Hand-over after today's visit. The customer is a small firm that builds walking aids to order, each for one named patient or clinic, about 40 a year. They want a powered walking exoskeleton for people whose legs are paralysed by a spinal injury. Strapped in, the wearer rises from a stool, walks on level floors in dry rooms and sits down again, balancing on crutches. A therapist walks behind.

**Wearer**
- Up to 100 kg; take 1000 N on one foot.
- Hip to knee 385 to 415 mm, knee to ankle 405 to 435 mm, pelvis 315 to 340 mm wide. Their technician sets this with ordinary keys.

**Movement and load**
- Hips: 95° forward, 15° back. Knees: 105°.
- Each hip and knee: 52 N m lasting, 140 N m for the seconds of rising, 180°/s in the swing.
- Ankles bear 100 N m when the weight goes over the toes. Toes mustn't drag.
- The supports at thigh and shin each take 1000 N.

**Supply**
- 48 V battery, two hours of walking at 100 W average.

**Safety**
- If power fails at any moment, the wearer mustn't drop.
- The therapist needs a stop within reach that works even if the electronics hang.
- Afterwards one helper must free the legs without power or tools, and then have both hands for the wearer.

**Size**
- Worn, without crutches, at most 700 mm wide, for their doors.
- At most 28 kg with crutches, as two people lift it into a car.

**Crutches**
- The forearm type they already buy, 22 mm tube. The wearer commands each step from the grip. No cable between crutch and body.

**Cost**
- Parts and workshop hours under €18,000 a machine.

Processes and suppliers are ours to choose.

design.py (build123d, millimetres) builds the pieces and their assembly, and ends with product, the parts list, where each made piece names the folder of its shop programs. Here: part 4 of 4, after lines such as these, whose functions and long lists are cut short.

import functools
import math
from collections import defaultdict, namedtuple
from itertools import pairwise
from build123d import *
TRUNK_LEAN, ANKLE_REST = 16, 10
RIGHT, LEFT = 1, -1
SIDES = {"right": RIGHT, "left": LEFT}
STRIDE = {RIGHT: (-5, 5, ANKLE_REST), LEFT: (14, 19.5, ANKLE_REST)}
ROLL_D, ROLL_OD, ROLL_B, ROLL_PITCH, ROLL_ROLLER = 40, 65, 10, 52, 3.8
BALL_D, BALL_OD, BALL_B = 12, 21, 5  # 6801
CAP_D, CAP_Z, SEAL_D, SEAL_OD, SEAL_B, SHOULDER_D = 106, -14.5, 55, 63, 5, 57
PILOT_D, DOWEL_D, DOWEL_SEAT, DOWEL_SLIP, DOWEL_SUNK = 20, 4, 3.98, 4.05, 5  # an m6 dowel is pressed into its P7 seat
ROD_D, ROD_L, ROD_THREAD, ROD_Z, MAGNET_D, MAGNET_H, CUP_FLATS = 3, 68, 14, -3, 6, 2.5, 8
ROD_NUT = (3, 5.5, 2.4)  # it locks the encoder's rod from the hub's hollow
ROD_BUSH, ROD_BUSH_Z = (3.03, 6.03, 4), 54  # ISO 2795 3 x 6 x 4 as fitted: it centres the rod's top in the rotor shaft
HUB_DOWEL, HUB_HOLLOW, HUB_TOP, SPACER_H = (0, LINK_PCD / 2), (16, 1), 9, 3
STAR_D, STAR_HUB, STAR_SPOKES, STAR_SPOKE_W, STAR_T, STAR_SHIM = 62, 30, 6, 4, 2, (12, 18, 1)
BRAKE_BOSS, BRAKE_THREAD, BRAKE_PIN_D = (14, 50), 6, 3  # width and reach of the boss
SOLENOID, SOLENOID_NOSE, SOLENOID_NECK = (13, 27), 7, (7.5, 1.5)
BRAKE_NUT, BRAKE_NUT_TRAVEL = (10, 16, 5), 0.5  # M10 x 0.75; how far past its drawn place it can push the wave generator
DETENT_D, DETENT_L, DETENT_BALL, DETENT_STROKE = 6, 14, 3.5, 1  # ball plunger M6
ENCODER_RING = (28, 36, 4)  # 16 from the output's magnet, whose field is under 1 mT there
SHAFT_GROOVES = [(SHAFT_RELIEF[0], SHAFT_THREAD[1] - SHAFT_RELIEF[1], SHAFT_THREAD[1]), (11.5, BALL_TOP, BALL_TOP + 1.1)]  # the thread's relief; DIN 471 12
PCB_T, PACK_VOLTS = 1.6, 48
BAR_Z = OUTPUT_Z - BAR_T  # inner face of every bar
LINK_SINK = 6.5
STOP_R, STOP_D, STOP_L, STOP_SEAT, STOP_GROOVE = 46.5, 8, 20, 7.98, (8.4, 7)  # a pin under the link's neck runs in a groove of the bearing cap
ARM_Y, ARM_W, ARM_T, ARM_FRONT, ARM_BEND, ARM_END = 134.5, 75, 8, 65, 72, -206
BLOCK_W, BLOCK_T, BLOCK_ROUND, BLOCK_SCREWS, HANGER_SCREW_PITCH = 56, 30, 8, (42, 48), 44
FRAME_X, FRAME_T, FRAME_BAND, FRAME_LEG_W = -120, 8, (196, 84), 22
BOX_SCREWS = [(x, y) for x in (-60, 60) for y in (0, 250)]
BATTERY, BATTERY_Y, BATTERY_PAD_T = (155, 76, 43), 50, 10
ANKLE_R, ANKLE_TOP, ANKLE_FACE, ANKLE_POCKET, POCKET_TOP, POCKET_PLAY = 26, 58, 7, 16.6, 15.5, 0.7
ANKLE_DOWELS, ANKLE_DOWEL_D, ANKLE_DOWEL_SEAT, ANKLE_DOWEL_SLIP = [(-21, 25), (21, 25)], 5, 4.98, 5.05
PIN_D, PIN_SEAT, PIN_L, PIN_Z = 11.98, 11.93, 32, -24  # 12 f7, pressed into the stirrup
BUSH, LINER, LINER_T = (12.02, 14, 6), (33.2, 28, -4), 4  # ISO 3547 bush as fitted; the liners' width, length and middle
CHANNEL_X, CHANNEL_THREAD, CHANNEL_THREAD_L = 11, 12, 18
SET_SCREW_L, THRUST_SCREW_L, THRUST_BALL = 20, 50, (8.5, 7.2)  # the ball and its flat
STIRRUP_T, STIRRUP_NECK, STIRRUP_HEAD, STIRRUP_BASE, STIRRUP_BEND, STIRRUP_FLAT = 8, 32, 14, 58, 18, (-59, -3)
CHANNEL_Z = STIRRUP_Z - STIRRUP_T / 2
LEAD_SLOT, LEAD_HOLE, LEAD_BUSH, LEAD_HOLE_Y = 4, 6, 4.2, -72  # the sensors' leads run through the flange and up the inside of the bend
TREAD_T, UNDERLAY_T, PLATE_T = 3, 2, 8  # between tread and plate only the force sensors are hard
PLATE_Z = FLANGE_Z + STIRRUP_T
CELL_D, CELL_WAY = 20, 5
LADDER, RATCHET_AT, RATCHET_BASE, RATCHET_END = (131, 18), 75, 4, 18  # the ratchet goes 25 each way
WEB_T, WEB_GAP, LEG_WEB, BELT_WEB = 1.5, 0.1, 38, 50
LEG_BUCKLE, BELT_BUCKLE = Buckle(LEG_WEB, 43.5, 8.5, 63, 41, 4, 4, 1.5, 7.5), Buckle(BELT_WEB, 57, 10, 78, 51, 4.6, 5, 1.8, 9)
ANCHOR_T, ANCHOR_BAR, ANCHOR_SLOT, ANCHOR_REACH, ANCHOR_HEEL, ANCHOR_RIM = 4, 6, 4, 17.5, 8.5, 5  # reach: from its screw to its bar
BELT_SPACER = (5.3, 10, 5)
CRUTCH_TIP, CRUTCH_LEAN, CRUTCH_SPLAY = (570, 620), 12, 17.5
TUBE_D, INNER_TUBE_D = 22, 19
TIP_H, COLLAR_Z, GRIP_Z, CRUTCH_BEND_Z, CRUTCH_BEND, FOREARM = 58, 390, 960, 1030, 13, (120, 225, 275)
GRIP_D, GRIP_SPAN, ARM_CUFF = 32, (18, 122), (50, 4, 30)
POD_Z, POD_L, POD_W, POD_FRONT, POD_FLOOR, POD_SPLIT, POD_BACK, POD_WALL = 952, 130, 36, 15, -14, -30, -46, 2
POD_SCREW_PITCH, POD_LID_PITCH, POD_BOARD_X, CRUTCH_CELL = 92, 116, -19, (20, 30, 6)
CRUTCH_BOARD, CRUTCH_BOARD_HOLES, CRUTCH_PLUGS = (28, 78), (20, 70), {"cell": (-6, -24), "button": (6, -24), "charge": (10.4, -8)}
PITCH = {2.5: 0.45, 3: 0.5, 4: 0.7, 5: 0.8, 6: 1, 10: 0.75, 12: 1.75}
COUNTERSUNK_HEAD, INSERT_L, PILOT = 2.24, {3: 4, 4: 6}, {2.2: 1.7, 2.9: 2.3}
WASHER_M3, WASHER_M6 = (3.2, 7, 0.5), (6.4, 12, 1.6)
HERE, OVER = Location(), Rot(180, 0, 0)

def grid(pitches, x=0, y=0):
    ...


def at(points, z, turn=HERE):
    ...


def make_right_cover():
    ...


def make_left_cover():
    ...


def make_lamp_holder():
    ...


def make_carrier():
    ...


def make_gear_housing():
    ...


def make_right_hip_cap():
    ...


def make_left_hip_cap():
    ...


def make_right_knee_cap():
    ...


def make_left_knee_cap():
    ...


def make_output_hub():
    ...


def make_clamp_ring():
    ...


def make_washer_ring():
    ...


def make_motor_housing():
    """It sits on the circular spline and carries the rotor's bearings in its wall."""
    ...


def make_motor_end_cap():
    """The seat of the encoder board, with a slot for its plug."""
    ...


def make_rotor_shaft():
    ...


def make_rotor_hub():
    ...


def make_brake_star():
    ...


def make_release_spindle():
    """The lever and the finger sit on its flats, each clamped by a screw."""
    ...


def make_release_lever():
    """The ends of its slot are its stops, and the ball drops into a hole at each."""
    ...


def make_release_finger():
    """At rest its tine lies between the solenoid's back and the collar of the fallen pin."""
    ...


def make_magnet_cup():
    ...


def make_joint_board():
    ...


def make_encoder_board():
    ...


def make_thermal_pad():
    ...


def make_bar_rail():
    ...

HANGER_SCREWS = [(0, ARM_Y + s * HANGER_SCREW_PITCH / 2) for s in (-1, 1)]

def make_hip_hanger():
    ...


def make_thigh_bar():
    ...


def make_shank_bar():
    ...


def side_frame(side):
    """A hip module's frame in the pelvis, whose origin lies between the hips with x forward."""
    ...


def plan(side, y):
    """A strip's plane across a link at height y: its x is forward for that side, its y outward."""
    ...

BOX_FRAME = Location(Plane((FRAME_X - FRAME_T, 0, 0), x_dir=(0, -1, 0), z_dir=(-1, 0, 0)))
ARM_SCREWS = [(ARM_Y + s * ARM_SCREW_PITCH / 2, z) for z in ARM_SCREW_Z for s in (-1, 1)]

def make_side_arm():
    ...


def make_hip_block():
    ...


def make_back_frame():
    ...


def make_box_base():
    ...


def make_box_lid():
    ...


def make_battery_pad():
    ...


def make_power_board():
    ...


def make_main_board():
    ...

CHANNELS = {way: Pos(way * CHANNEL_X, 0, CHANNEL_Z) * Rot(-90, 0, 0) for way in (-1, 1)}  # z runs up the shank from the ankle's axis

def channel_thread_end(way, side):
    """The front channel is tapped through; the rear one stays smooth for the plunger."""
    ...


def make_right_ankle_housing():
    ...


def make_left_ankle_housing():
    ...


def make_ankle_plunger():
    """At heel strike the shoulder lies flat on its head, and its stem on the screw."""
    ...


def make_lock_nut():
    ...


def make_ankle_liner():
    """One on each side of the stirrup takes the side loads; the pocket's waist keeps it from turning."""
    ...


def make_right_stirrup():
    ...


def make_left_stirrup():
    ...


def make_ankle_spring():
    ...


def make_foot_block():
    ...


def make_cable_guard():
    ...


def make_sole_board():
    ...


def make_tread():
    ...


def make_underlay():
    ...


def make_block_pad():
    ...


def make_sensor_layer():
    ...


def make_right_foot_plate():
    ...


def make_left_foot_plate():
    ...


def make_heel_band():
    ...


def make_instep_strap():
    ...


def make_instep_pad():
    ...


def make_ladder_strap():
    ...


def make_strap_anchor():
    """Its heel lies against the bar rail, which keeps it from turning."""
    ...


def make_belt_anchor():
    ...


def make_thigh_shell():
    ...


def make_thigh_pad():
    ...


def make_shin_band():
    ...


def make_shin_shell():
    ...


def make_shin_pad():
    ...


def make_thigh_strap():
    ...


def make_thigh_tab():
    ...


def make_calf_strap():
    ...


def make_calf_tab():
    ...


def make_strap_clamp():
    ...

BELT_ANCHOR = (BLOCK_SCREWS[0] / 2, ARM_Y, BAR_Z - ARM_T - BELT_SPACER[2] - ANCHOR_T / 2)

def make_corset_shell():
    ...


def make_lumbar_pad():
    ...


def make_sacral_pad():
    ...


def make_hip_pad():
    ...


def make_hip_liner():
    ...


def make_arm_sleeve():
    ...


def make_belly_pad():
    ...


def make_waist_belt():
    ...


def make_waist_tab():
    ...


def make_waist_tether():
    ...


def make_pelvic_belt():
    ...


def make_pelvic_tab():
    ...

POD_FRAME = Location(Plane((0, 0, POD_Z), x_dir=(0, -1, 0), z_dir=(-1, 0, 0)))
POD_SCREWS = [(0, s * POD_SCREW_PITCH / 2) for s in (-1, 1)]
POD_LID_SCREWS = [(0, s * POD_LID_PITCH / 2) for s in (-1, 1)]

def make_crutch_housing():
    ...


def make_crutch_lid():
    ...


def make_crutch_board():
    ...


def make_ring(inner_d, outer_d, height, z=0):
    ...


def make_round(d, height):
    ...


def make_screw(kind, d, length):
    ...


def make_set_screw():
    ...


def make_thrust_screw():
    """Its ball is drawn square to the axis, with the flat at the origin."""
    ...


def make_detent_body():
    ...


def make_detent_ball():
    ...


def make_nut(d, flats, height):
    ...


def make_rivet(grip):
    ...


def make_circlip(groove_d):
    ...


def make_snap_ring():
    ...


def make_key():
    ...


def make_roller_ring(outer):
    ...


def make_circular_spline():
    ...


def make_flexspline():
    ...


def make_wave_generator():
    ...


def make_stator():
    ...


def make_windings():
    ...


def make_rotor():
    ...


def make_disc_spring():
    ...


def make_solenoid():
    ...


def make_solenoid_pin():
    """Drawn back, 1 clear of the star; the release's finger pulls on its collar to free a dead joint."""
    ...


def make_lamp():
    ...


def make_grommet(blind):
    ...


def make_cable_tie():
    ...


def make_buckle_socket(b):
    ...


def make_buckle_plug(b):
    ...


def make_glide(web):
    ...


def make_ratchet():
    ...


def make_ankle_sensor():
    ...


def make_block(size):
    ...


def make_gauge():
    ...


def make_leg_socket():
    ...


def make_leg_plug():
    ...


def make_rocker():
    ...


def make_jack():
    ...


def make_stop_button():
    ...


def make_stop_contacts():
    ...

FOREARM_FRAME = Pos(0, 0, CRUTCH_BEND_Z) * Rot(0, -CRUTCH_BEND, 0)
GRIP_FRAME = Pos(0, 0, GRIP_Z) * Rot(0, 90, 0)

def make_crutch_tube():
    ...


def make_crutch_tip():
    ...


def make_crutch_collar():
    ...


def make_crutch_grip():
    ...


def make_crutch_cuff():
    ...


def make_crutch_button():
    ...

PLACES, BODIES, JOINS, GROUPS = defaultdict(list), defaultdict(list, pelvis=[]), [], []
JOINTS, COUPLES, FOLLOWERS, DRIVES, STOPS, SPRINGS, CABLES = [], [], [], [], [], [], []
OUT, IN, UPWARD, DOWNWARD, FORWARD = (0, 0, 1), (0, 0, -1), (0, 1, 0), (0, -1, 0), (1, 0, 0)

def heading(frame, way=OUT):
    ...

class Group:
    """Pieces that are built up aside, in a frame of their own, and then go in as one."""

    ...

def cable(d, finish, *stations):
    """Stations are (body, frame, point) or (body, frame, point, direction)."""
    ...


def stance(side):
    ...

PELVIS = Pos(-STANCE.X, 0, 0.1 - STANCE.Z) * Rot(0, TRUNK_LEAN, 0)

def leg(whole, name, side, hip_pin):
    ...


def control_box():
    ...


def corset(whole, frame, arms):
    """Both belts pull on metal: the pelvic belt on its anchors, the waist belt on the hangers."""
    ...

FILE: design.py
def crutch(whole, name, side):
    lean = Rot(-side * CRUTCH_SPLAY, 0, 0) * Rot(0, -CRUTCH_LEAN, 0)
    stick = Group(f"{name} crutch", Pos(CRUTCH_TIP[0], -side * CRUTCH_TIP[1], 20 * math.hypot(*heading(lean)[:2])) * lean, "pelvis")
    bought = [stick.new("Crutch tube"), stick.new("Crutch tip"), stick.new("Crutch grip", GRIP_FRAME), stick.new("Crutch cuff", FOREARM_FRAME),
              stick.new("Crutch collar", Pos(0, 0, COLLAR_Z)), stick.new("Crutch collar", FOREARM_FRAME * Pos(0, 0, FOREARM[0]) * OVER)]
    stick.step(bought, OUT, 0)
    stick.put("Crutch button", GRIP_FRAME * Pos(0, 0, GRIP_SPAN[1]), travel=30)
    stick.put("Crutch housing", POD_FRAME, travel=50)
    stick.put("Button screw M4x10", [POD_FRAME * p for p in at(POD_SCREWS, -POD_FLOOR)], travel=40)
    board = POD_FRAME * Pos(0, 0, -POD_BOARD_X)
    stick.put("Crutch board", board, travel=30)
    stick.put("Tapping screw 2.2x6.5", [board * p for p in at(grid(CRUTCH_BOARD_HOLES), PCB_T)], travel=30)
    lid = stick.part("lid", POD_FRAME)
    cell_z = -POD_BACK - POD_WALL - CRUTCH_CELL[2]
    lid.put("Crutch cell", Pos(0, 10, cell_z), IN, 30, glue=lid.put("Crutch lid"))
    stick.take(lid, (-1, 0, 0), 30)
    stick.put("Tapping screw 2.9x9.5", [POD_FRAME * p for p in at(POD_LID_SCREWS, -POD_SPLIT + 2.5)], travel=35)
    whole.take(stick, (0, -side, 0), 100)
    pod = stick.frame * POD_FRAME
    x, y = CRUTCH_PLUGS["cell"]
    for shift, colour in ((-2, "red rubber"), (0, "black rubber"), (2, "white rubber")):  # plus, minus, thermistor
        cable(1, colour, ("pelvis", pod, (x + shift, 10 - CRUTCH_CELL[1] / 2, cell_z + 3), DOWNWARD), ("pelvis", stick.frame * board, (x + shift, y, PCB_T + 4), IN))
    cable(1.4, "black rubber", ("pelvis", stick.frame * GRIP_FRAME, (0, 0, GRIP_SPAN[1] - 20), IN), ("pelvis", pod, (0, GRIP_Z - POD_Z, 11), OUT),
          ("pelvis", pod, (3, GRIP_Z - POD_Z - 5, 16.5), DOWNWARD), ("pelvis", pod, (11, -12, 16.5), (1, -0.5, 0)), ("pelvis", pod, (15, -15, 21), OUT),
          ("pelvis", stick.frame * board, (*CRUTCH_PLUGS["button"], PCB_T + 4), (-0.5, 0, -1)))
    return bought


def put_together():
    """Places every copy; returns the steps of the last bench and the copies of the crutches."""
    whole, arms, pins = Group("exoskeleton", HERE, "pelvis"), {}, {}
    frame = whole.put("Back frame", PELVIS * BOX_FRAME * Pos(0, 0, -FRAME_T))
    for name, side in SIDES.items():
        hanger = PELVIS * side_frame(side)
        arms[side] = whole.put("Side arm", hanger * plan(side, ARM_Y), heading(PELVIS, FORWARD), 40)
        seats = [hanger * Pos(side * (FRAME_X + ARM_T), y, z) * Rot(0, side * 90, 0) for y, z in ARM_SCREWS]
        whole.put("Washer M6", seats, travel=10)
        whole.put("Button screw M6x16", [p * Pos(0, 0, WASHER_M6[2]) for p in seats], travel=25)
        hip = Group(f"{name} hanger", hanger, "pelvis")
        hip.put("Hip block")
        link = hip.part("link")
        pins[side] = link.put("Stop pin", Pos(0, STOP_R, BAR_Z), OUT, 30, press=link.put("Hip hanger"))
        hip.take(link, IN, 30)
        hip.put("Cap screw M6x16", at(HANGER_SCREWS, BAR_Z + LINK_SINK, OVER), travel=30)
        whole.take(hip, heading(hanger), 30)
        rear, front = ([(x, y) for x, y in grid(BLOCK_SCREWS, y=ARM_Y) if x * way > 0] for way in (-side, side))
        whole.put("Button screw M5x20", [hanger * p for p in at(rear, BAR_Z - ARM_T, OVER)], travel=30)
        whole.put("Spacer M5", [hanger * p for p in at(front, BAR_Z - ARM_T, OVER)], travel=15)
        whole.put("Belt anchor", hanger * Rot(0, 0, 90 - side * 90) * Pos(BELT_ANCHOR[0], side * ARM_Y, BELT_ANCHOR[2]), heading(hanger, IN), 15)
        whole.put("Button screw M5x25", [hanger * p for p in at(front, BELT_ANCHOR[2] - ANCHOR_T / 2, OVER)], travel=35)
    whole.take(control_box(), heading(PELVIS * BOX_FRAME), 30)
    whole.put("Button screw M4x14", [PELVIS * BOX_FRAME * p for p in at(BOX_SCREWS, -FRAME_T, OVER)], travel=25)
    for name, side in SIDES.items():
        leg(whole, name, side, pins[side])
    corset(whole, frame, arms)
    return whole.steps, [copy for name, side in SIDES.items() for copy in crutch(whole, name, side)]


def copies(piece, shape):
    return [place * shape for place in PLACES[piece]]


def gait(right, left, seconds):
    move = {}
    for (name, side), (thigh, knee, ankle) in zip(SIDES.items(), (right, left)):
        for joint, angle, drawn in zip(("hip", "knee", "ankle"), (TRUNK_LEAN + thigh, knee, ankle), stance(side)):
            move[f"{name} {joint}"] = angle - drawn
    return {"move": move, "seconds": seconds}


def made(folder, material, finish, **more):
    return {"folder": folder, "material": material, "finish": finish, **more}


def unit(name, material, finish, grams, **more):
    return {"bought": name, "material": material, "finish": finish, "grams": grams, **more}


def thread(male, d, start, end, pitch=None):
    return {"male": male, "d": d, "pitch": pitch or PITCH[d], "from": list(start), "to": list(end)}


SILVER, COVER_RED, PCB_GREEN = "anodised aluminium", "#c8302a paint", "green plastic"
BLACK_FOAM, WEBBING, CLOTH = "#242426 foam", "#1d1d1d fabric", "#28282b fabric"
REDUCER = "strain wave reducer, cup component set 25, 100 to 1, 67 N m, flexspline with eight 4.5 holes and four dowel holes"
SOLENOID_NAME = "tubular pull solenoid 13 x 27 with spring-extended pin and tail collar, M6 nose, stroke 4, 12 V 3 W, for the holding brake"
MOTOR = "frameless torque motor 70 x 10, bore 40, 0.75 N m"
ROLLER_BEARING = "crossed roller bearing 40 x 65 x 10, split outer ring, 10.6 kN"
LEG_SOCKET = "keyed circular panel socket M16, 2 power pins 20 A and 4 signal pins"
STOP_BUTTON = "mushroom emergency stop switch for a 16 mm hole, turn to release, two NC contacts 5 A"
CRUTCH = "forearm crutch, adjustable, 22 and 19 mm tubes, with two M4 rivet nuts"
CRUTCH_THREADS = [thread(False, 4, (-TUBE_D / 2, 0, POD_Z + y), (0, 0, POD_Z + y)) for _, y in POD_SCREWS] + [
    thread(False, 12, (GRIP_SPAN[1], 0, GRIP_Z), (GRIP_SPAN[1] - 14, 0, GRIP_Z), 0.75)]
CHANNEL_THREADS = {side: [thread(False, CHANNEL_THREAD, (s * CHANNEL_X, ANKLE_TOP, CHANNEL_Z), (s * CHANNEL_X, channel_thread_end(s, side), CHANNEL_Z)) for s in CHANNELS]
                   for side in (RIGHT, LEFT)}
BALL_PLUNGER = "ball plunger M6 x 14, slot, steel, 7 to 14 N"
SCREW_STANDARDS = {"Cap": "ISO4762", "Button": "ISO7380", "Countersunk": "ISO10642", "Set": "ISO4026", "Tapping": "TAPPING"}
STANCE_LEG, SWING_LEG, LEADING_LEG, TRAILING_LEG = (5, 15, 10), (34, 68, 15), (18, 8, 0), (-12, 6, 15)

if __name__ == "__main__":
    steps, crutches = put_together()
    assembly = Compound(children=[
        *copies("Right cover", make_right_cover()),  # Right cover
        *copies("Left cover", make_left_cover()),  # Left cover
        *copies("Lamp holder", make_lamp_holder()),  # Lamp holder
        *copies("Carrier", make_carrier()),  # Carrier
        *copies("Gear housing", make_gear_housing()),  # Gear housing
        *copies("Right hip cap", make_right_hip_cap()),  # Right hip cap
        *copies("Left hip cap", make_left_hip_cap()),  # Left hip cap
        *copies("Right knee cap", make_right_knee_cap()),  # Right knee cap
        *copies("Left knee cap", make_left_knee_cap()),  # Left knee cap
        *copies("Output hub", make_output_hub()),  # Output hub
        *copies("Clamp ring", make_clamp_ring()),  # Clamp ring
        *copies("Washer ring", make_washer_ring()),  # Washer ring
        *copies("Motor housing", make_motor_housing()),  # Motor housing
        *copies("Motor end cap", make_motor_end_cap()),  # Motor end cap
        *copies("Rotor shaft", make_rotor_shaft()),  # Rotor shaft
        *copies("Rotor hub", make_rotor_hub()),  # Rotor hub
        *copies("Brake star", make_brake_star()),  # Brake star
        *copies("Release spindle", make_release_spindle()),  # Release spindle
        *copies("Release lever", make_release_lever()),  # Release lever
        *copies("Release finger", make_release_finger()),  # Release finger
        *copies("Magnet cup", make_magnet_cup()),  # Magnet cup
        *copies("Joint board", make_joint_board()),  # Joint board
        *copies("Encoder board", make_encoder_board()),  # Encoder board
        *copies("Thermal pad", make_thermal_pad()),  # Thermal pad
        *copies("Bar rail", make_bar_rail()),  # Bar rail
        *copies("Hip hanger", make_hip_hanger()),  # Hip hanger
        *copies("Thigh bar", make_thigh_bar()),  # Thigh bar
        *copies("Shank bar", make_shank_bar()),  # Shank bar
        *copies("Side arm", make_side_arm()),  # Side arm
        *copies("Hip block", make_hip_block()),  # Hip block
        *copies("Back frame", make_back_frame()),  # Back frame
        *copies("Box base", make_box_base()),  # Box base
        *copies("Box lid", make_box_lid()),  # Box lid
        *copies("Battery pad", make_battery_pad()),  # Battery pad
        *copies("Power board", make_power_board()),  # Power board
        *copies("Main board", make_main_board()),  # Main board
        *copies("Right ankle housing", make_right_ankle_housing()),  # Right ankle housing
        *copies("Left ankle housing", make_left_ankle_housing()),  # Left ankle housing
        *copies("Right stirrup", make_right_stirrup()),  # Right stirrup
        *copies("Left stirrup", make_left_stirrup()),  # Left stirrup
        *copies("Ankle spring", make_ankle_spring()),  # Ankle spring
        *copies("Ankle plunger", make_ankle_plunger()),  # Ankle plunger
        *copies("Lock nut", make_lock_nut()),  # Lock nut
        *copies("Ankle liner", make_ankle_liner()),  # Ankle liner
        *copies("Foot block", make_foot_block()),  # Foot block
        *copies("Cable guard", make_cable_guard()),  # Cable guard
        *copies("Sole board", make_sole_board()),  # Sole board
        *copies("Tread", make_tread()),  # Tread
        *copies("Underlay", make_underlay()),  # Underlay
        *copies("Block pad", make_block_pad()),  # Block pad
        *copies("Sensor layer", make_sensor_layer()),  # Sensor layer
        *copies("Right foot plate", make_right_foot_plate()),  # Right foot plate
        *copies("Left foot plate", make_left_foot_plate()),  # Left foot plate
        *copies("Heel band", make_heel_band()),  # Heel band
        *copies("Instep strap", make_instep_strap()),  # Instep strap
        *copies("Instep pad", make_instep_pad()),  # Instep pad
        *copies("Ladder strap", make_ladder_strap()),  # Ladder strap
        *copies("Thigh shell", make_thigh_shell()),  # Thigh shell
        *copies("Thigh pad", make_thigh_pad()),  # Thigh pad
        *copies("Shin band", make_shin_band()),  # Shin band
        *copies("Shin shell", make_shin_shell()),  # Shin shell
        *copies("Shin pad", make_shin_pad()),  # Shin pad
        *copies("Thigh strap", make_thigh_strap()),  # Thigh strap
        *copies("Thigh tab", make_thigh_tab()),  # Thigh tab
        *copies("Calf strap", make_calf_strap()),  # Calf strap
        *copies("Calf tab", make_calf_tab()),  # Calf tab
        *copies("Strap clamp", make_strap_clamp()),  # Strap clamp
        *copies("Strap anchor", make_strap_anchor()),  # Strap anchor
        *copies("Belt anchor", make_belt_anchor()),  # Belt anchor
        *copies("Waist belt", make_waist_belt()),  # Waist belt
        *copies("Waist tab", make_waist_tab()),  # Waist tab
        *copies("Waist tether", make_waist_tether()),  # Waist tether
        *copies("Pelvic belt", make_pelvic_belt()),  # Pelvic belt
        *copies("Pelvic tab", make_pelvic_tab()),  # Pelvic tab
        *copies("Lumbar pad", make_lumbar_pad()),  # Lumbar pad
        *copies("Corset shell", make_corset_shell()),  # Corset shell
        *copies("Hip liner", make_hip_liner()),  # Hip liner
        *copies("Sacral pad", make_sacral_pad()),  # Sacral pad
        *copies("Hip pad", make_hip_pad()),  # Hip pad
        *copies("Arm sleeve", make_arm_sleeve()),  # Arm sleeve
        *copies("Belly pad", make_belly_pad()),  # Belly pad
        *copies("Crutch housing", make_crutch_housing()),  # Crutch housing
        *copies("Crutch lid", make_crutch_lid()),  # Crutch lid
        *copies("Crutch board", make_crutch_board()),  # Crutch board
        *copies("Circular spline", make_circular_spline()),  # Circular spline
        *copies("Flexspline", make_flexspline()),  # Flexspline
        *copies("Wave generator", make_wave_generator()),  # Wave generator
        *copies("Motor stator", make_stator()),  # Motor stator
        *copies("Motor windings", make_windings()),  # Motor windings
        *copies("Motor rotor", make_rotor()),  # Motor rotor
        *copies("Roller bearing outer ring", make_roller_ring(True)),  # Roller bearing outer ring
        *copies("Roller bearing inner ring", make_roller_ring(False)),  # Roller bearing inner ring
        *copies("Rotor bearing outer ring", make_ring(15.2, BALL_OD, BALL_B)),  # Rotor bearing outer ring
        *copies("Rotor bearing inner ring", make_ring(BALL_D, 14.9, BALL_B)),  # Rotor bearing inner ring
        *copies("Bearing snap ring", make_snap_ring()),  # Bearing snap ring
        *copies("Thin nut M10, thread lock", make_nut(*BRAKE_NUT)),  # Thin nut M10, thread lock
        *copies("Circlip 12", make_circlip(SHAFT_GROOVES[1][0])),  # Circlip 12
        *copies("Key", make_key()),  # Key
        *copies("Disc spring", make_disc_spring()),  # Disc spring
        *copies("Brake shim", make_ring(*STAR_SHIM)),  # Brake shim
        *copies("Brake solenoid", make_solenoid()),  # Brake solenoid
        *copies("Brake pin", make_solenoid_pin()),  # Brake pin
        *copies("Detent body", make_detent_body()),  # Detent body
        *copies("Detent ball", make_detent_ball()),  # Detent ball
        *copies("Bearing shim", make_ring(ROLL_D + 0.1, 50, 1)),  # Bearing shim
        *copies("Shaft seal", make_ring(SEAL_D, SEAL_OD, SEAL_B)),  # Shaft seal
        *copies("Encoder ring", make_ring(*ENCODER_RING)),  # Encoder ring
        *copies("Encoder rod", make_round(ROD_D, ROD_L)),  # Encoder rod
        *copies("Rod bush", make_ring(*ROD_BUSH)),  # Rod bush
        *copies("Nut M3, thread lock", make_nut(*ROD_NUT)),  # Nut M3, thread lock
        *copies("Sensor magnet", make_round(MAGNET_D, MAGNET_H)),  # Sensor magnet
        *copies("Stop pin", make_round(STOP_D, STOP_L)),  # Stop pin
        *copies("Dowel 4x12", make_round(DOWEL_D, 12)),  # Dowel 4x12
        *copies("Dowel 4x20", make_round(DOWEL_D, 20)),  # Dowel 4x20
        *copies("Dowel 5x16", make_round(ANKLE_DOWEL_D, 16)),  # Dowel 5x16
        *copies("Spacer M2.5", make_ring(2.7, 5, SPACER_H)),  # Spacer M2.5
        *copies("Spacer M3", make_ring(3.2, 6, SPACER_H)),  # Spacer M3
        *copies("Spacer M5", make_ring(*BELT_SPACER)),  # Spacer M5
        *copies("Insert M3", make_ring(3, 4, INSERT_L[3], -INSERT_L[3])),  # Insert M3
        *copies("Insert M4", make_ring(4, 5, INSERT_L[4], -INSERT_L[4])),  # Insert M4
        *copies("Red lamp", make_lamp()),  # Red lamp
        *copies("Yellow lamp", make_lamp()),  # Yellow lamp
        *copies("Grommet", make_grommet(False)),  # Grommet
        *copies("Blind grommet", make_grommet(True)),  # Blind grommet
        *copies("Cable tie", make_cable_tie()),  # Cable tie
        *copies("Washer M3", make_ring(*WASHER_M3)),  # Washer M3
        *copies("Washer M6", make_ring(*WASHER_M6)),  # Washer M6
        *copies("Rivet 4x4", make_rivet(4)),  # Rivet 4x4
        *copies("Rivet 4x10", make_rivet(10)),  # Rivet 4x10
        *copies("Leg buckle socket", make_buckle_socket(LEG_BUCKLE)),  # Leg buckle socket
        *copies("Leg buckle plug", make_buckle_plug(LEG_BUCKLE)),  # Leg buckle plug
        *copies("Belt buckle socket", make_buckle_socket(BELT_BUCKLE)),  # Belt buckle socket
        *copies("Belt buckle plug", make_buckle_plug(BELT_BUCKLE)),  # Belt buckle plug
        *copies("Leg glide", make_glide(LEG_WEB)),  # Leg glide
        *copies("Belt glide", make_glide(BELT_WEB)),  # Belt glide
        *copies("Ratchet buckle", make_ratchet()),  # Ratchet buckle
        *copies("Ankle pin", make_round(PIN_D, PIN_L)),  # Ankle pin
        *copies("Ankle bush", make_ring(*BUSH)),  # Ankle bush
        *copies("Thrust screw", make_thrust_screw()),  # Thrust screw
        *copies("Lead bush", make_ring(LEAD_BUSH, LEAD_HOLE - 0.05, STIRRUP_T)),  # Lead bush
        *copies("Ankle sensor", make_ankle_sensor()),  # Ankle sensor

        *copies("Force sensor", make_round(CELL_D, PLATE_Z - TREAD_T)),  # Force sensor
        *copies("Battery", make_block(BATTERY)),  # Battery
        *copies("Charge gauge", make_gauge()),  # Charge gauge
        *copies("Leg socket", make_leg_socket()),  # Leg socket
        *copies("Leg socket nut", make_nut(16, 19, 3)),  # Leg socket nut
        *copies("Leg plug", make_leg_plug()),  # Leg plug
        *copies("Main switch", make_rocker()),  # Main switch
        *copies("Charge socket", make_jack()),  # Charge socket
        *copies("Thin nut M8", make_nut(8, 13, 4)),  # Thin nut M8
        *copies("Stop button", make_stop_button()),  # Stop button
        *copies("Stop button nut", make_ring(16, 20, 4)),  # Stop button nut
        *copies("Stop button contacts", make_stop_contacts()),  # Stop button contacts
        *copies("Crutch tube", make_crutch_tube()),  # Crutch tube
        *copies("Crutch tip", make_crutch_tip()),  # Crutch tip
        *copies("Crutch grip", make_crutch_grip()),  # Crutch grip
        *copies("Crutch cuff", make_crutch_cuff()),  # Crutch cuff
        *copies("Crutch collar", make_crutch_collar()),  # Crutch collar
        *copies("Crutch button", make_crutch_button()),  # Crutch button
        *copies("Crutch cell", make_block(CRUTCH_CELL)),  # Crutch cell
        *copies("Button screw M2.5x5", make_screw("Button", 2.5, 5)),  # Button screw M2.5x5
        *copies("Button screw M2.5x8", make_screw("Button", 2.5, 8)),  # Button screw M2.5x8
        *copies("Button screw M3x18", make_screw("Button", 3, 18)),  # Button screw M3x18
        *copies("Button screw M3x5", make_screw("Button", 3, 5)),  # Button screw M3x5
        *copies("Button screw M3x8", make_screw("Button", 3, 8)),  # Button screw M3x8
        *copies("Button screw M4x10", make_screw("Button", 4, 10)),  # Button screw M4x10
        *copies("Button screw M4x14", make_screw("Button", 4, 14)),  # Button screw M4x14
        *copies("Button screw M4x30", make_screw("Button", 4, 30)),  # Button screw M4x30
        *copies("Button screw M5x10, thread lock", make_screw("Button", 5, 10)),  # Button screw M5x10, thread lock
        *copies("Button screw M5x16, thread lock", make_screw("Button", 5, 16)),  # Button screw M5x16, thread lock
        *copies("Button screw M5x20", make_screw("Button", 5, 20)),  # Button screw M5x20
        *copies("Button screw M5x25", make_screw("Button", 5, 25)),  # Button screw M5x25
        *copies("Button screw M6x16", make_screw("Button", 6, 16)),  # Button screw M6x16
        *copies("Button screw M6x25", make_screw("Button", 6, 25)),  # Button screw M6x25
        *copies("Cap screw M3x10", make_screw("Cap", 3, 10)),  # Cap screw M3x10
        *copies("Cap screw M3x12", make_screw("Cap", 3, 12)),  # Cap screw M3x12
        *copies("Cap screw M3x6", make_screw("Cap", 3, 6)),  # Cap screw M3x6
        *copies("Cap screw M4x10, thread lock", make_screw("Cap", 4, 10)),  # Cap screw M4x10, thread lock
        *copies("Cap screw M4x12", make_screw("Cap", 4, 12)),  # Cap screw M4x12
        *copies("Cap screw M4x16, thread lock", make_screw("Cap", 4, 16)),  # Cap screw M4x16, thread lock
        *copies("Cap screw M4x20, thread lock", make_screw("Cap", 4, 20)),  # Cap screw M4x20, thread lock
        *copies("Cap screw M5x12, thread lock", make_screw("Cap", 5, 12)),  # Cap screw M5x12, thread lock
        *copies("Cap screw M5x16, thread lock", make_screw("Cap", 5, 16)),  # Cap screw M5x16, thread lock
        *copies("Cap screw M6x16", make_screw("Cap", 6, 16)),  # Cap screw M6x16
        *copies("Countersunk screw M3x8", make_screw("Countersunk", 3, 8)),  # Countersunk screw M3x8
        *copies("Countersunk screw M5x16, thread lock", make_screw("Countersunk", 5, 16)),  # Countersunk screw M5x16, thread lock
        *copies("Set screw M12x20", make_set_screw()),  # Set screw M12x20
        *copies("Tapping screw 2.2x6.5", make_screw("Tapping", 2.2, 6.5)),  # Tapping screw 2.2x6.5
        *copies("Tapping screw 2.9x9.5", make_screw("Tapping", 2.9, 9.5)),  # Tapping screw 2.9x9.5
    ])

    product = {
        "name": "Lower limb walking exoskeleton",
        "yearly": 40,
        "pieces": {
            "Right cover": made("right_cover", "PA12", COVER_RED),
            "Left cover": made("left_cover", "PA12", COVER_RED),
            "Lamp holder": made("lamp_holder", "PA12", "black plastic"),
            "Carrier": made("carrier", "aluminium 7075-T6", SILVER),
            "Gear housing": made("gear_housing", "aluminium 7075-T6", SILVER),
            "Right hip cap": made("right_hip_cap", "aluminium 7075-T6", SILVER),
            "Left hip cap": made("left_hip_cap", "aluminium 7075-T6", SILVER),
            "Right knee cap": made("right_knee_cap", "aluminium 7075-T6", SILVER),
            "Left knee cap": made("left_knee_cap", "aluminium 7075-T6", SILVER),
            "Output hub": made("output_hub", "alloy steel 42CrMo4", "blackened steel"),
            "Clamp ring": made("clamp_ring", "steel C45", "blackened steel"),
            "Washer ring": made("washer_ring", "stainless steel 304", "stainless steel"),
            "Motor housing": made("motor_housing", "aluminium 6061-T6", SILVER),
            "Motor end cap": made("motor_end_cap", "aluminium 6061-T6", SILVER),
            "Rotor shaft": made("rotor_shaft", "stainless steel 303", "stainless steel"),
            "Rotor hub": made("rotor_hub", "aluminium 7075-T6", "aluminium"),
            "Brake star": made("brake_star", "steel C45", "blackened steel"),
            "Release spindle": made("release_spindle", "stainless steel 303", "stainless steel"),
            "Release lever": made("release_lever", "aluminium 6061-T6", SILVER),
            "Release finger": made("release_finger", "stainless steel 304", "stainless steel"),
            "Magnet cup": made("magnet_cup", "brass C360", "brass"),
            "Joint board": made("joint_board", "FR4", PCB_GREEN),
            "Encoder board": made("encoder_board", "FR4", PCB_GREEN),
            "Thermal pad": made("thermal_pad", "silicone", "grey rubber"),
            "Bar rail": made("bar_rail", "aluminium 6061-T6", SILVER),
            "Hip hanger": made("hip_hanger", "aluminium 7075-T6", SILVER),
            "Thigh bar": made("thigh_bar", "aluminium 7075-T6", SILVER),
            "Shank bar": made("shank_bar", "aluminium 7075-T6", SILVER),
            "Side arm": made("side_arm", "aluminium 5052-H32", SILVER),
            "Hip block": made("hip_block", "aluminium 6061-T6", SILVER),
            "Back frame": made("back_frame", "aluminium 6061-T6", "black paint"),
            "Box base": made("box_base", "PA12", "white paint"),
            "Box lid": made("box_lid", "PA12", "#6c6e70 paint"),
            "Battery pad": made("battery_pad", "foam", BLACK_FOAM),
            "Power board": made("power_board", "FR4", PCB_GREEN),
            "Main board": made("main_board", "FR4", PCB_GREEN),
            "Right ankle housing": made("right_ankle_housing", "aluminium 6061-T6", SILVER, threads=CHANNEL_THREADS[RIGHT]),
            "Left ankle housing": made("left_ankle_housing", "aluminium 6061-T6", SILVER, threads=CHANNEL_THREADS[LEFT]),
            "Right stirrup": made("right_stirrup", "structural steel S355", "nickel"),
            "Left stirrup": made("left_stirrup", "structural steel S355", "nickel"),
            "Ankle spring": made("ankle_spring", "spring steel", "spring steel"),
            "Ankle plunger": made("ankle_plunger", "alloy steel 42CrMo4", "blackened steel"),
            "Lock nut": made("lock_nut", "stainless steel 303", "stainless steel"),
            "Ankle liner": made("ankle_liner", "acetal (POM)", "white plastic"),
            "Foot block": made("foot_block", "aluminium 6061-T6", SILVER),
            "Cable guard": made("cable_guard", "stainless steel 304", "stainless steel"),
            "Sole board": made("sole_board", "FR4", PCB_GREEN),
            "Tread": made("tread", "rubber", "black rubber"),
            "Underlay": made("underlay", "foam", BLACK_FOAM),
            "Block pad": made("block_pad", "foam", BLACK_FOAM),
            "Sensor layer": made("sensor_layer", "foam", BLACK_FOAM),
            "Right foot plate": made("right_foot_plate", "aluminium 7075-T6", "black anodised aluminium"),
            "Left foot plate": made("left_foot_plate", "aluminium 7075-T6", "black anodised aluminium"),
            "Heel band": made("heel_band", "aluminium 5052-H32", SILVER),
            "Instep strap": made("instep_strap", "PC", "white plastic"),
            "Instep pad": made("instep_pad", "foam", BLACK_FOAM),
            "Ladder strap": made("ladder_strap", "acetal (POM)", "white plastic"),
            "Thigh shell": made("thigh_shell", "aluminium 6061-T6", SILVER),
            "Thigh pad": made("thigh_pad", "foam", BLACK_FOAM),
            "Shin band": made("shin_band", "aluminium 6061-T6", SILVER),
            "Shin shell": made("shin_shell", "aluminium 5052-H32", SILVER),
            "Shin pad": made("shin_pad", "foam", BLACK_FOAM),
            "Thigh strap": made("thigh_strap", "fabric", WEBBING),
            "Thigh tab": made("thigh_tab", "fabric", WEBBING),
            "Calf strap": made("calf_strap", "fabric", WEBBING),
            "Calf tab": made("calf_tab", "fabric", WEBBING),
            "Strap clamp": made("strap_clamp", "stainless steel 304", "stainless steel"),
            "Strap anchor": made("strap_anchor", "aluminium 6061-T6", SILVER),
            "Belt anchor": made("belt_anchor", "aluminium 6061-T6", SILVER),
            "Waist belt": made("waist_belt", "fabric", WEBBING),
            "Waist tab": made("waist_tab", "fabric", WEBBING),
            "Waist tether": made("waist_tether", "fabric", WEBBING),
            "Pelvic belt": made("pelvic_belt", "fabric", WEBBING),
            "Pelvic tab": made("pelvic_tab", "fabric", WEBBING),
            "Lumbar pad": made("lumbar_pad", "foam", BLACK_FOAM),
            "Corset shell": made("corset_shell", "fabric", CLOTH),
            "Hip liner": made("hip_liner", "foam", BLACK_FOAM),
            "Sacral pad": made("sacral_pad", "foam", BLACK_FOAM),
            "Hip pad": made("hip_pad", "foam", BLACK_FOAM),
            "Arm sleeve": made("arm_sleeve", "foam", BLACK_FOAM),
            "Belly pad": made("belly_pad", "foam", BLACK_FOAM),
            "Crutch housing": made("crutch_housing", "PA12", "white paint"),
            "Crutch lid": made("crutch_lid", "PA12", "black plastic"),
            "Crutch board": made("crutch_board", "FR4", PCB_GREEN),
            "Circular spline": unit(REDUCER, "cast iron", "grey steel", 210),
            "Flexspline": unit(REDUCER, "alloy steel", "bright steel", 84),
            "Wave generator": unit(REDUCER, "bearing steel", "bright steel", 126),
            "Motor stator": unit(MOTOR, "laminated silicon steel", "steel", 89),
            "Motor windings": unit(MOTOR, "copper, potted", "copper", 105),
            "Motor rotor": unit(MOTOR, "steel ring with neodymium magnets", "nickel", 72),
            "Roller bearing outer ring": unit(ROLLER_BEARING, "bearing steel", "ground steel", 93),
            "Roller bearing inner ring": unit(ROLLER_BEARING, "bearing steel", "ground steel", 67),
            "Rotor bearing outer ring": {"bought": "BEARING 6801"},
            "Rotor bearing inner ring": {"bought": "BEARING 6801"},
            "Bearing snap ring": unit("bore snap ring SB 21 x 1, groove 21.8 x 1.1", "spring steel", "blackened spring steel", 0.8, flexible=True),
            "Thin nut M10, thread lock": {"bought": "ISO4035 M10x0.75"},
            "Circlip 12": unit("shaft circlip DIN 471 12 x 1, groove 11.5 x 1.1", "spring steel", "blackened spring steel", 0.5, flexible=True),
            "Key": unit("parallel key DIN 6885 A 4 x 4 x 12", "steel C45", "steel", 1.4),
            "Disc spring": unit("disc spring 25 x 12.2 x 0.7 to DIN 2093 C, 1.6 free and 1.0 as fitted, 580 N", "spring steel", "blackened spring steel", 2.1),
            "Brake shim": unit("shim ring DIN 988 12 x 18 x 1", "spring steel", "steel", 1.1),
            "Brake solenoid": unit(SOLENOID_NAME, "steel and copper", "zinc steel", 22, threads=[thread(True, BRAKE_THREAD, (0, 0, 0), (0, 0, -SOLENOID_NOSE))]),
            "Brake pin": unit(SOLENOID_NAME, "hardened steel", "ground steel", 3.9),
            "Detent body": unit(BALL_PLUNGER, "steel", "blackened steel", 2.36, threads=[thread(True, DETENT_D, (0, 0, 0), (0, 0, -DETENT_L))]),
            "Detent ball": unit(BALL_PLUNGER, "hardened steel", "bright steel", 0.18),
            "Bearing shim": unit("shim ring DIN 988 40 x 50 x 1", "spring steel", "steel", 5.5),
            "Shaft seal": unit("rotary shaft seal 55 x 63 x 5, NBR", "rubber NBR", "black rubber", 7),
            "Encoder ring": unit("multipole encoder ring magnet 36 x 28 x 4, 10 pole pairs", "bonded neodymium", "dark grey plastic", 9.5),
            "Encoder rod": unit("ground stainless rod 3 h8 x 68, one end threaded M3", "stainless steel 303", "stainless steel", 3.8, threads=[thread(True, ROD_D, (0, 0, 0), (0, 0, ROD_THREAD))]),
            "Rod bush": unit("sintered bronze bush 3 x 6 x 4", "sintered bronze", "bronze", 0.56),
            "Nut M3, thread lock": {"bought": "ISO4032 M3"},
            "Sensor magnet": unit("neodymium sensor magnet 6 x 2.5, magnetised across its diameter", "neodymium", "nickel", 0.5),
            "Stop pin": unit("hardened dowel pin ISO 8734 8 m6 x 20", "bearing steel", "ground steel", 7.8),
            "Dowel 4x12": unit("hardened dowel pin ISO 8734 4 m6 x 12", "bearing steel", "ground steel", 1.2),
            "Dowel 4x20": {"bought": "ISO2338 4x20"},
            "Dowel 5x16": unit("hardened dowel pin ISO 8734 5 m6 x 16", "bearing steel", "ground steel", 2.4),
            "Spacer M2.5": unit("aluminium spacer 5 x 2.7 x 3", "aluminium", "aluminium", 0.1),
            "Spacer M3": unit("aluminium spacer 6 x 3.2 x 3", "aluminium", "aluminium", 0.2),
            "Spacer M5": unit("aluminium spacer 10 x 5.3 x 5", "aluminium", "aluminium", 0.8),
            "Insert M3": {"bought": "INSERT M3x4"},
            "Insert M4": {"bought": "INSERT M4x6"},
            "Red lamp": {"bought": "LED 5", "finish": "red plastic"},
            "Yellow lamp": {"bought": "LED 5", "finish": "yellow plastic"},
            "Grommet": unit("rubber grommet for a 10 mm hole, 10 x 7, 1.5 mm panel", "rubber", "black rubber", 0.68, flexible=True),
            "Blind grommet": unit("rubber grommet, blind, for a 10 mm hole, 10 x 7, 1.5 mm panel", "rubber", "#8e1c18 rubber", 0.72, flexible=True),
            "Cable tie": unit("cable tie 2.5 x 100, nylon, 80 N", "pa66", "natural white nylon", 0.3, flexible=True),
            "Washer M3": {"bought": "ISO7089 M3"},
            "Washer M6": {"bought": "ISO7089 M6"},
            "Rivet 4x4": {"bought": "RIVET 4x4"},
            "Rivet 4x10": {"bought": "RIVET 4x10"},
            "Leg buckle socket": unit("side-release buckle 38 mm with ladder lock, acetal, black", "pom", "black plastic", 6.4),
            "Leg buckle plug": unit("side-release buckle 38 mm with ladder lock, acetal, black", "pom", "black plastic", 5.6),
            "Belt buckle socket": unit("side-release buckle 50 mm with ladder lock, acetal, black", "pom", "black plastic", 12.2),
            "Belt buckle plug": unit("side-release buckle 50 mm with ladder lock, acetal, black", "pom", "black plastic", 10.8),
            "Leg glide": unit("tri-glide slide 38 mm, acetal, black", "pom", "black plastic", 3.5),
            "Belt glide": unit("tri-glide slide 50 mm, acetal, black", "pom", "black plastic", 4.3),
            "Ratchet buckle": unit("ratchet buckle for an 18 mm ladder strap", "aluminium", "aluminium", 18, threads=[thread(False, 3, (0, 0, -RATCHET_BASE), (0, 0, 0))]),
            "Ankle pin": unit("hardened and ground pin 12 f7 x 32", "bearing steel", "ground steel", 28),
            "Ankle bush": unit("wrapped composite bush ISO 3547, 12 x 14 x 6, PTFE lined", "steel-backed bronze and PTFE", "bronze", 1.8),
            "Thrust screw": unit("ball-ended thrust screw M12 x 50, headless, hardened flat-faced ball that swivels 9 degrees, 30 kN", "alloy steel", "blackened steel", 36,
                                 threads=[thread(True, CHANNEL_THREAD, (0, 0, 1.5), (0, 0, THRUST_SCREW_L))]),
            "Lead bush": unit("nylon sleeve 6 x 4.2 x 8", "pa66", "natural white nylon", 0.1),
            "Ankle sensor": unit("touchless magnetic angle sensor 28 x 8, 3.3 V, absolute encoder 12 bit", "aluminium", "aluminium", 6),
            "Force sensor": unit("piezoresistive force sensor with load puck 20 x 10, 2000 N, overload 4000 N", "pom", "black plastic", 4.4),
            "Battery": unit("lithium-ion battery pack 13S1P 21700, 46.8 V 5 Ah, 234 Wh, 25 A, 45 A for 10 s, with protection board and thermistor", "lithium cells", "blue plastic", 1050),
            "Charge gauge": unit("battery gauge display 48 V", "ABS", "black plastic", 5),
            "Leg socket": unit(LEG_SOCKET, "brass", "nickel", 10, threads=[thread(True, 16, (0, 0, 0), (0, 0, -12), 1), thread(True, 16, (0, 0, 2), (0, 0, 8), 1)]),
            "Leg socket nut": unit("panel nut M16 x 1", "brass", "nickel", 3, threads=[thread(False, 16, (0, 0, 0), (0, 0, 3), 1)]),
            "Leg plug": unit("keyed circular cable plug M16, 2 power pins 20 A and 4 signal pins", "brass", "nickel", 18, threads=[thread(False, 16, (0, 0, 2.5), (0, 0, 8), 1)]),
            "Main switch": {"bought": "SWITCH rocker", "finish": "black plastic"},
            "Charge socket": {"bought": "JACK 5.5x2.1"},
            "Thin nut M8": {"bought": "ISO4035 M8x1"},
            "Stop button": unit(STOP_BUTTON, "pa6", "red plastic", 11, threads=[thread(True, 16, (0, 0, -0.5), (0, 0, -9.5), 1)]),
            "Stop button nut": unit(STOP_BUTTON, "pa6", "grey plastic", 1.5, threads=[thread(False, 16, (0, 0, 0), (0, 0, 4), 1)]),
            "Stop button contacts": unit(STOP_BUTTON, "pa6", "grey plastic", 5),
            "Crutch tube": unit(CRUTCH, "aluminium", "aluminium", 370, threads=CRUTCH_THREADS),
            "Crutch tip": unit(CRUTCH, "rubber", "grey rubber", 50),
            "Crutch grip": unit(CRUTCH, "TPE", "light grey plastic", 50),
            "Crutch cuff": unit(CRUTCH, "PP", "grey plastic", 65),
            "Crutch collar": unit(CRUTCH, "PP", "grey plastic", 5),
            "Crutch button": unit("panel push button 12 mm, momentary, raised", "pa6", "black plastic", 5, threads=[thread(True, 12, (0, 0, 0), (0, 0, -12), 0.75)]),
            "Crutch cell": unit("lithium polymer cell 602030, 3.7 V 0.3 Ah, with protection and thermistor", "lithium cell", "aluminium", 7),
            # Machine screws that get no thread lock, as those of covers and settings, are bought with a nylon locking patch.
            **{name: {"bought": f"{SCREW_STANDARDS[name.split()[0]]} {name.split()[2].strip(',')}"} for name in PLACES if " screw " in name},
        },
        "bodies": BODIES,
        "joins": JOINS,
        "joints": JOINTS,
        "stops": STOPS,
        "couples": COUPLES,
        "followers": FOLLOWERS,
        "springs": SPRINGS,
        "drives": DRIVES,
        # Rails
        #   PACK   46.8 V from the battery, 25 A and 45 A for 10 s; charged through the socket, a 3 A fuse and a diode
        #   VM     motors, one rail a leg, 15 A and 20 A for seconds: PACK through the leg's own 15 A fuse and its relay (200 V DC, 20 A),
        #          whose coil runs through the stop button and the main board's switch; charged from VS through 2k2 before the relay closes.
        #          The joint boards share those amperes: hip and knee give their peak torque together only at the low speed of rising
        #   VL     logic, 46.8 V 1 A: PACK through its own fuse and the main switch; it feeds the gauge
        #   VS     VL through the stop button's second contact
        #   +12V   0.5 A from VL on the power board (relays, main board); 0.5 A from VS on each joint board (gate drivers, brake, shorting relay)
        #   +3V3   0.5 to 1 A from +12V on the main board, and from VL on each joint board (controller, encoders, sensors, lamps)
        #   VBAT   3.7 V 0.4 A from each crutch's cell, charged through USB-C
        # Loads and inputs
        #   hip and knee motors   three half bridges on their joint board, by three phase leads; VM, VL, VS and CAN come by the leg cable,
        #                         from the box's socket to the hip's board and on to the knee's
        #   holding brakes        a switch on their joint board, by two leads; 3 W to pull and 0.8 W to hold; without current the pin falls in,
        #                         unless its release lever is thrown, which the brake test before each start finds
        #   shorting relays       each joint board's relay shorts the windings when it is not driven
        #   joint encoders        output angle (SPI) and rotor angle (three Hall sensors), by the grey lead to their joint board
        #   ankle sensors         analogue input of the knee's joint board, by the thin shank lead
        #   force sensors         two leads each to the sole board, then I2C by the thick shank lead to the knee's joint board
        #   lamps                 two outputs of their joint board, by two leads each
        #   stop button           by four leads to the power board: one contact drops both legs' relays, the other takes VS away,
        #                         so that the bridges stop, the windings are shorted and the brakes fall in, whatever the controllers do
        #   motor heat            each joint board limits the heat of its windings from their current, and reads a thermistor on its bridge
        #   crutch buttons        by a twin lead to the crutch board, then by radio to the main board
        "cables": CABLES,
        "order": GROUPS + steps,  # the leg cables, with their plugs, grommets and ties, go in once the legs hang and before the covers close
        "balances": True,  # it walks; the wearer does the balancing, with the crutches
        "carries": [{"on": ["Right foot plate-1", "Left foot plate-1"], "newtons": 1000}],  # the wearer
        "beside": crutches,
        "show": [gait(SWING_LEG, STANCE_LEG, 0.8), gait(LEADING_LEG, TRAILING_LEG, 0.7), gait(STANCE_LEG, SWING_LEG, 0.8), gait(TRAILING_LEG, LEADING_LEG, 0.7),
                 gait(SWING_LEG, STANCE_LEG, 0.8), gait(LEADING_LEG, TRAILING_LEG, 0.7), gait(STANCE_LEG, SWING_LEG, 0.8), gait(STRIDE[RIGHT], STRIDE[LEFT], 0.7)],
        # The loads are the right leg's; the left leg is its mirror image.
        "spec": {"grams": 22000, "volts": PACK_VOLTS, "watts": 100, "run_hours": 2,
                 "loads": [*({"joint": drive["joint"], "newton_metres": drive["rated"]} for drive in DRIVES[:2]), {"joint": "right ankle", "newton_metres": 100},
                           {"on": "Thigh shell-1", "newtons": 1000, "way": [-1, 0, 0]}, {"on": "Shin shell-1", "newtons": 1000, "way": [1, 0, 0]}]},
    }
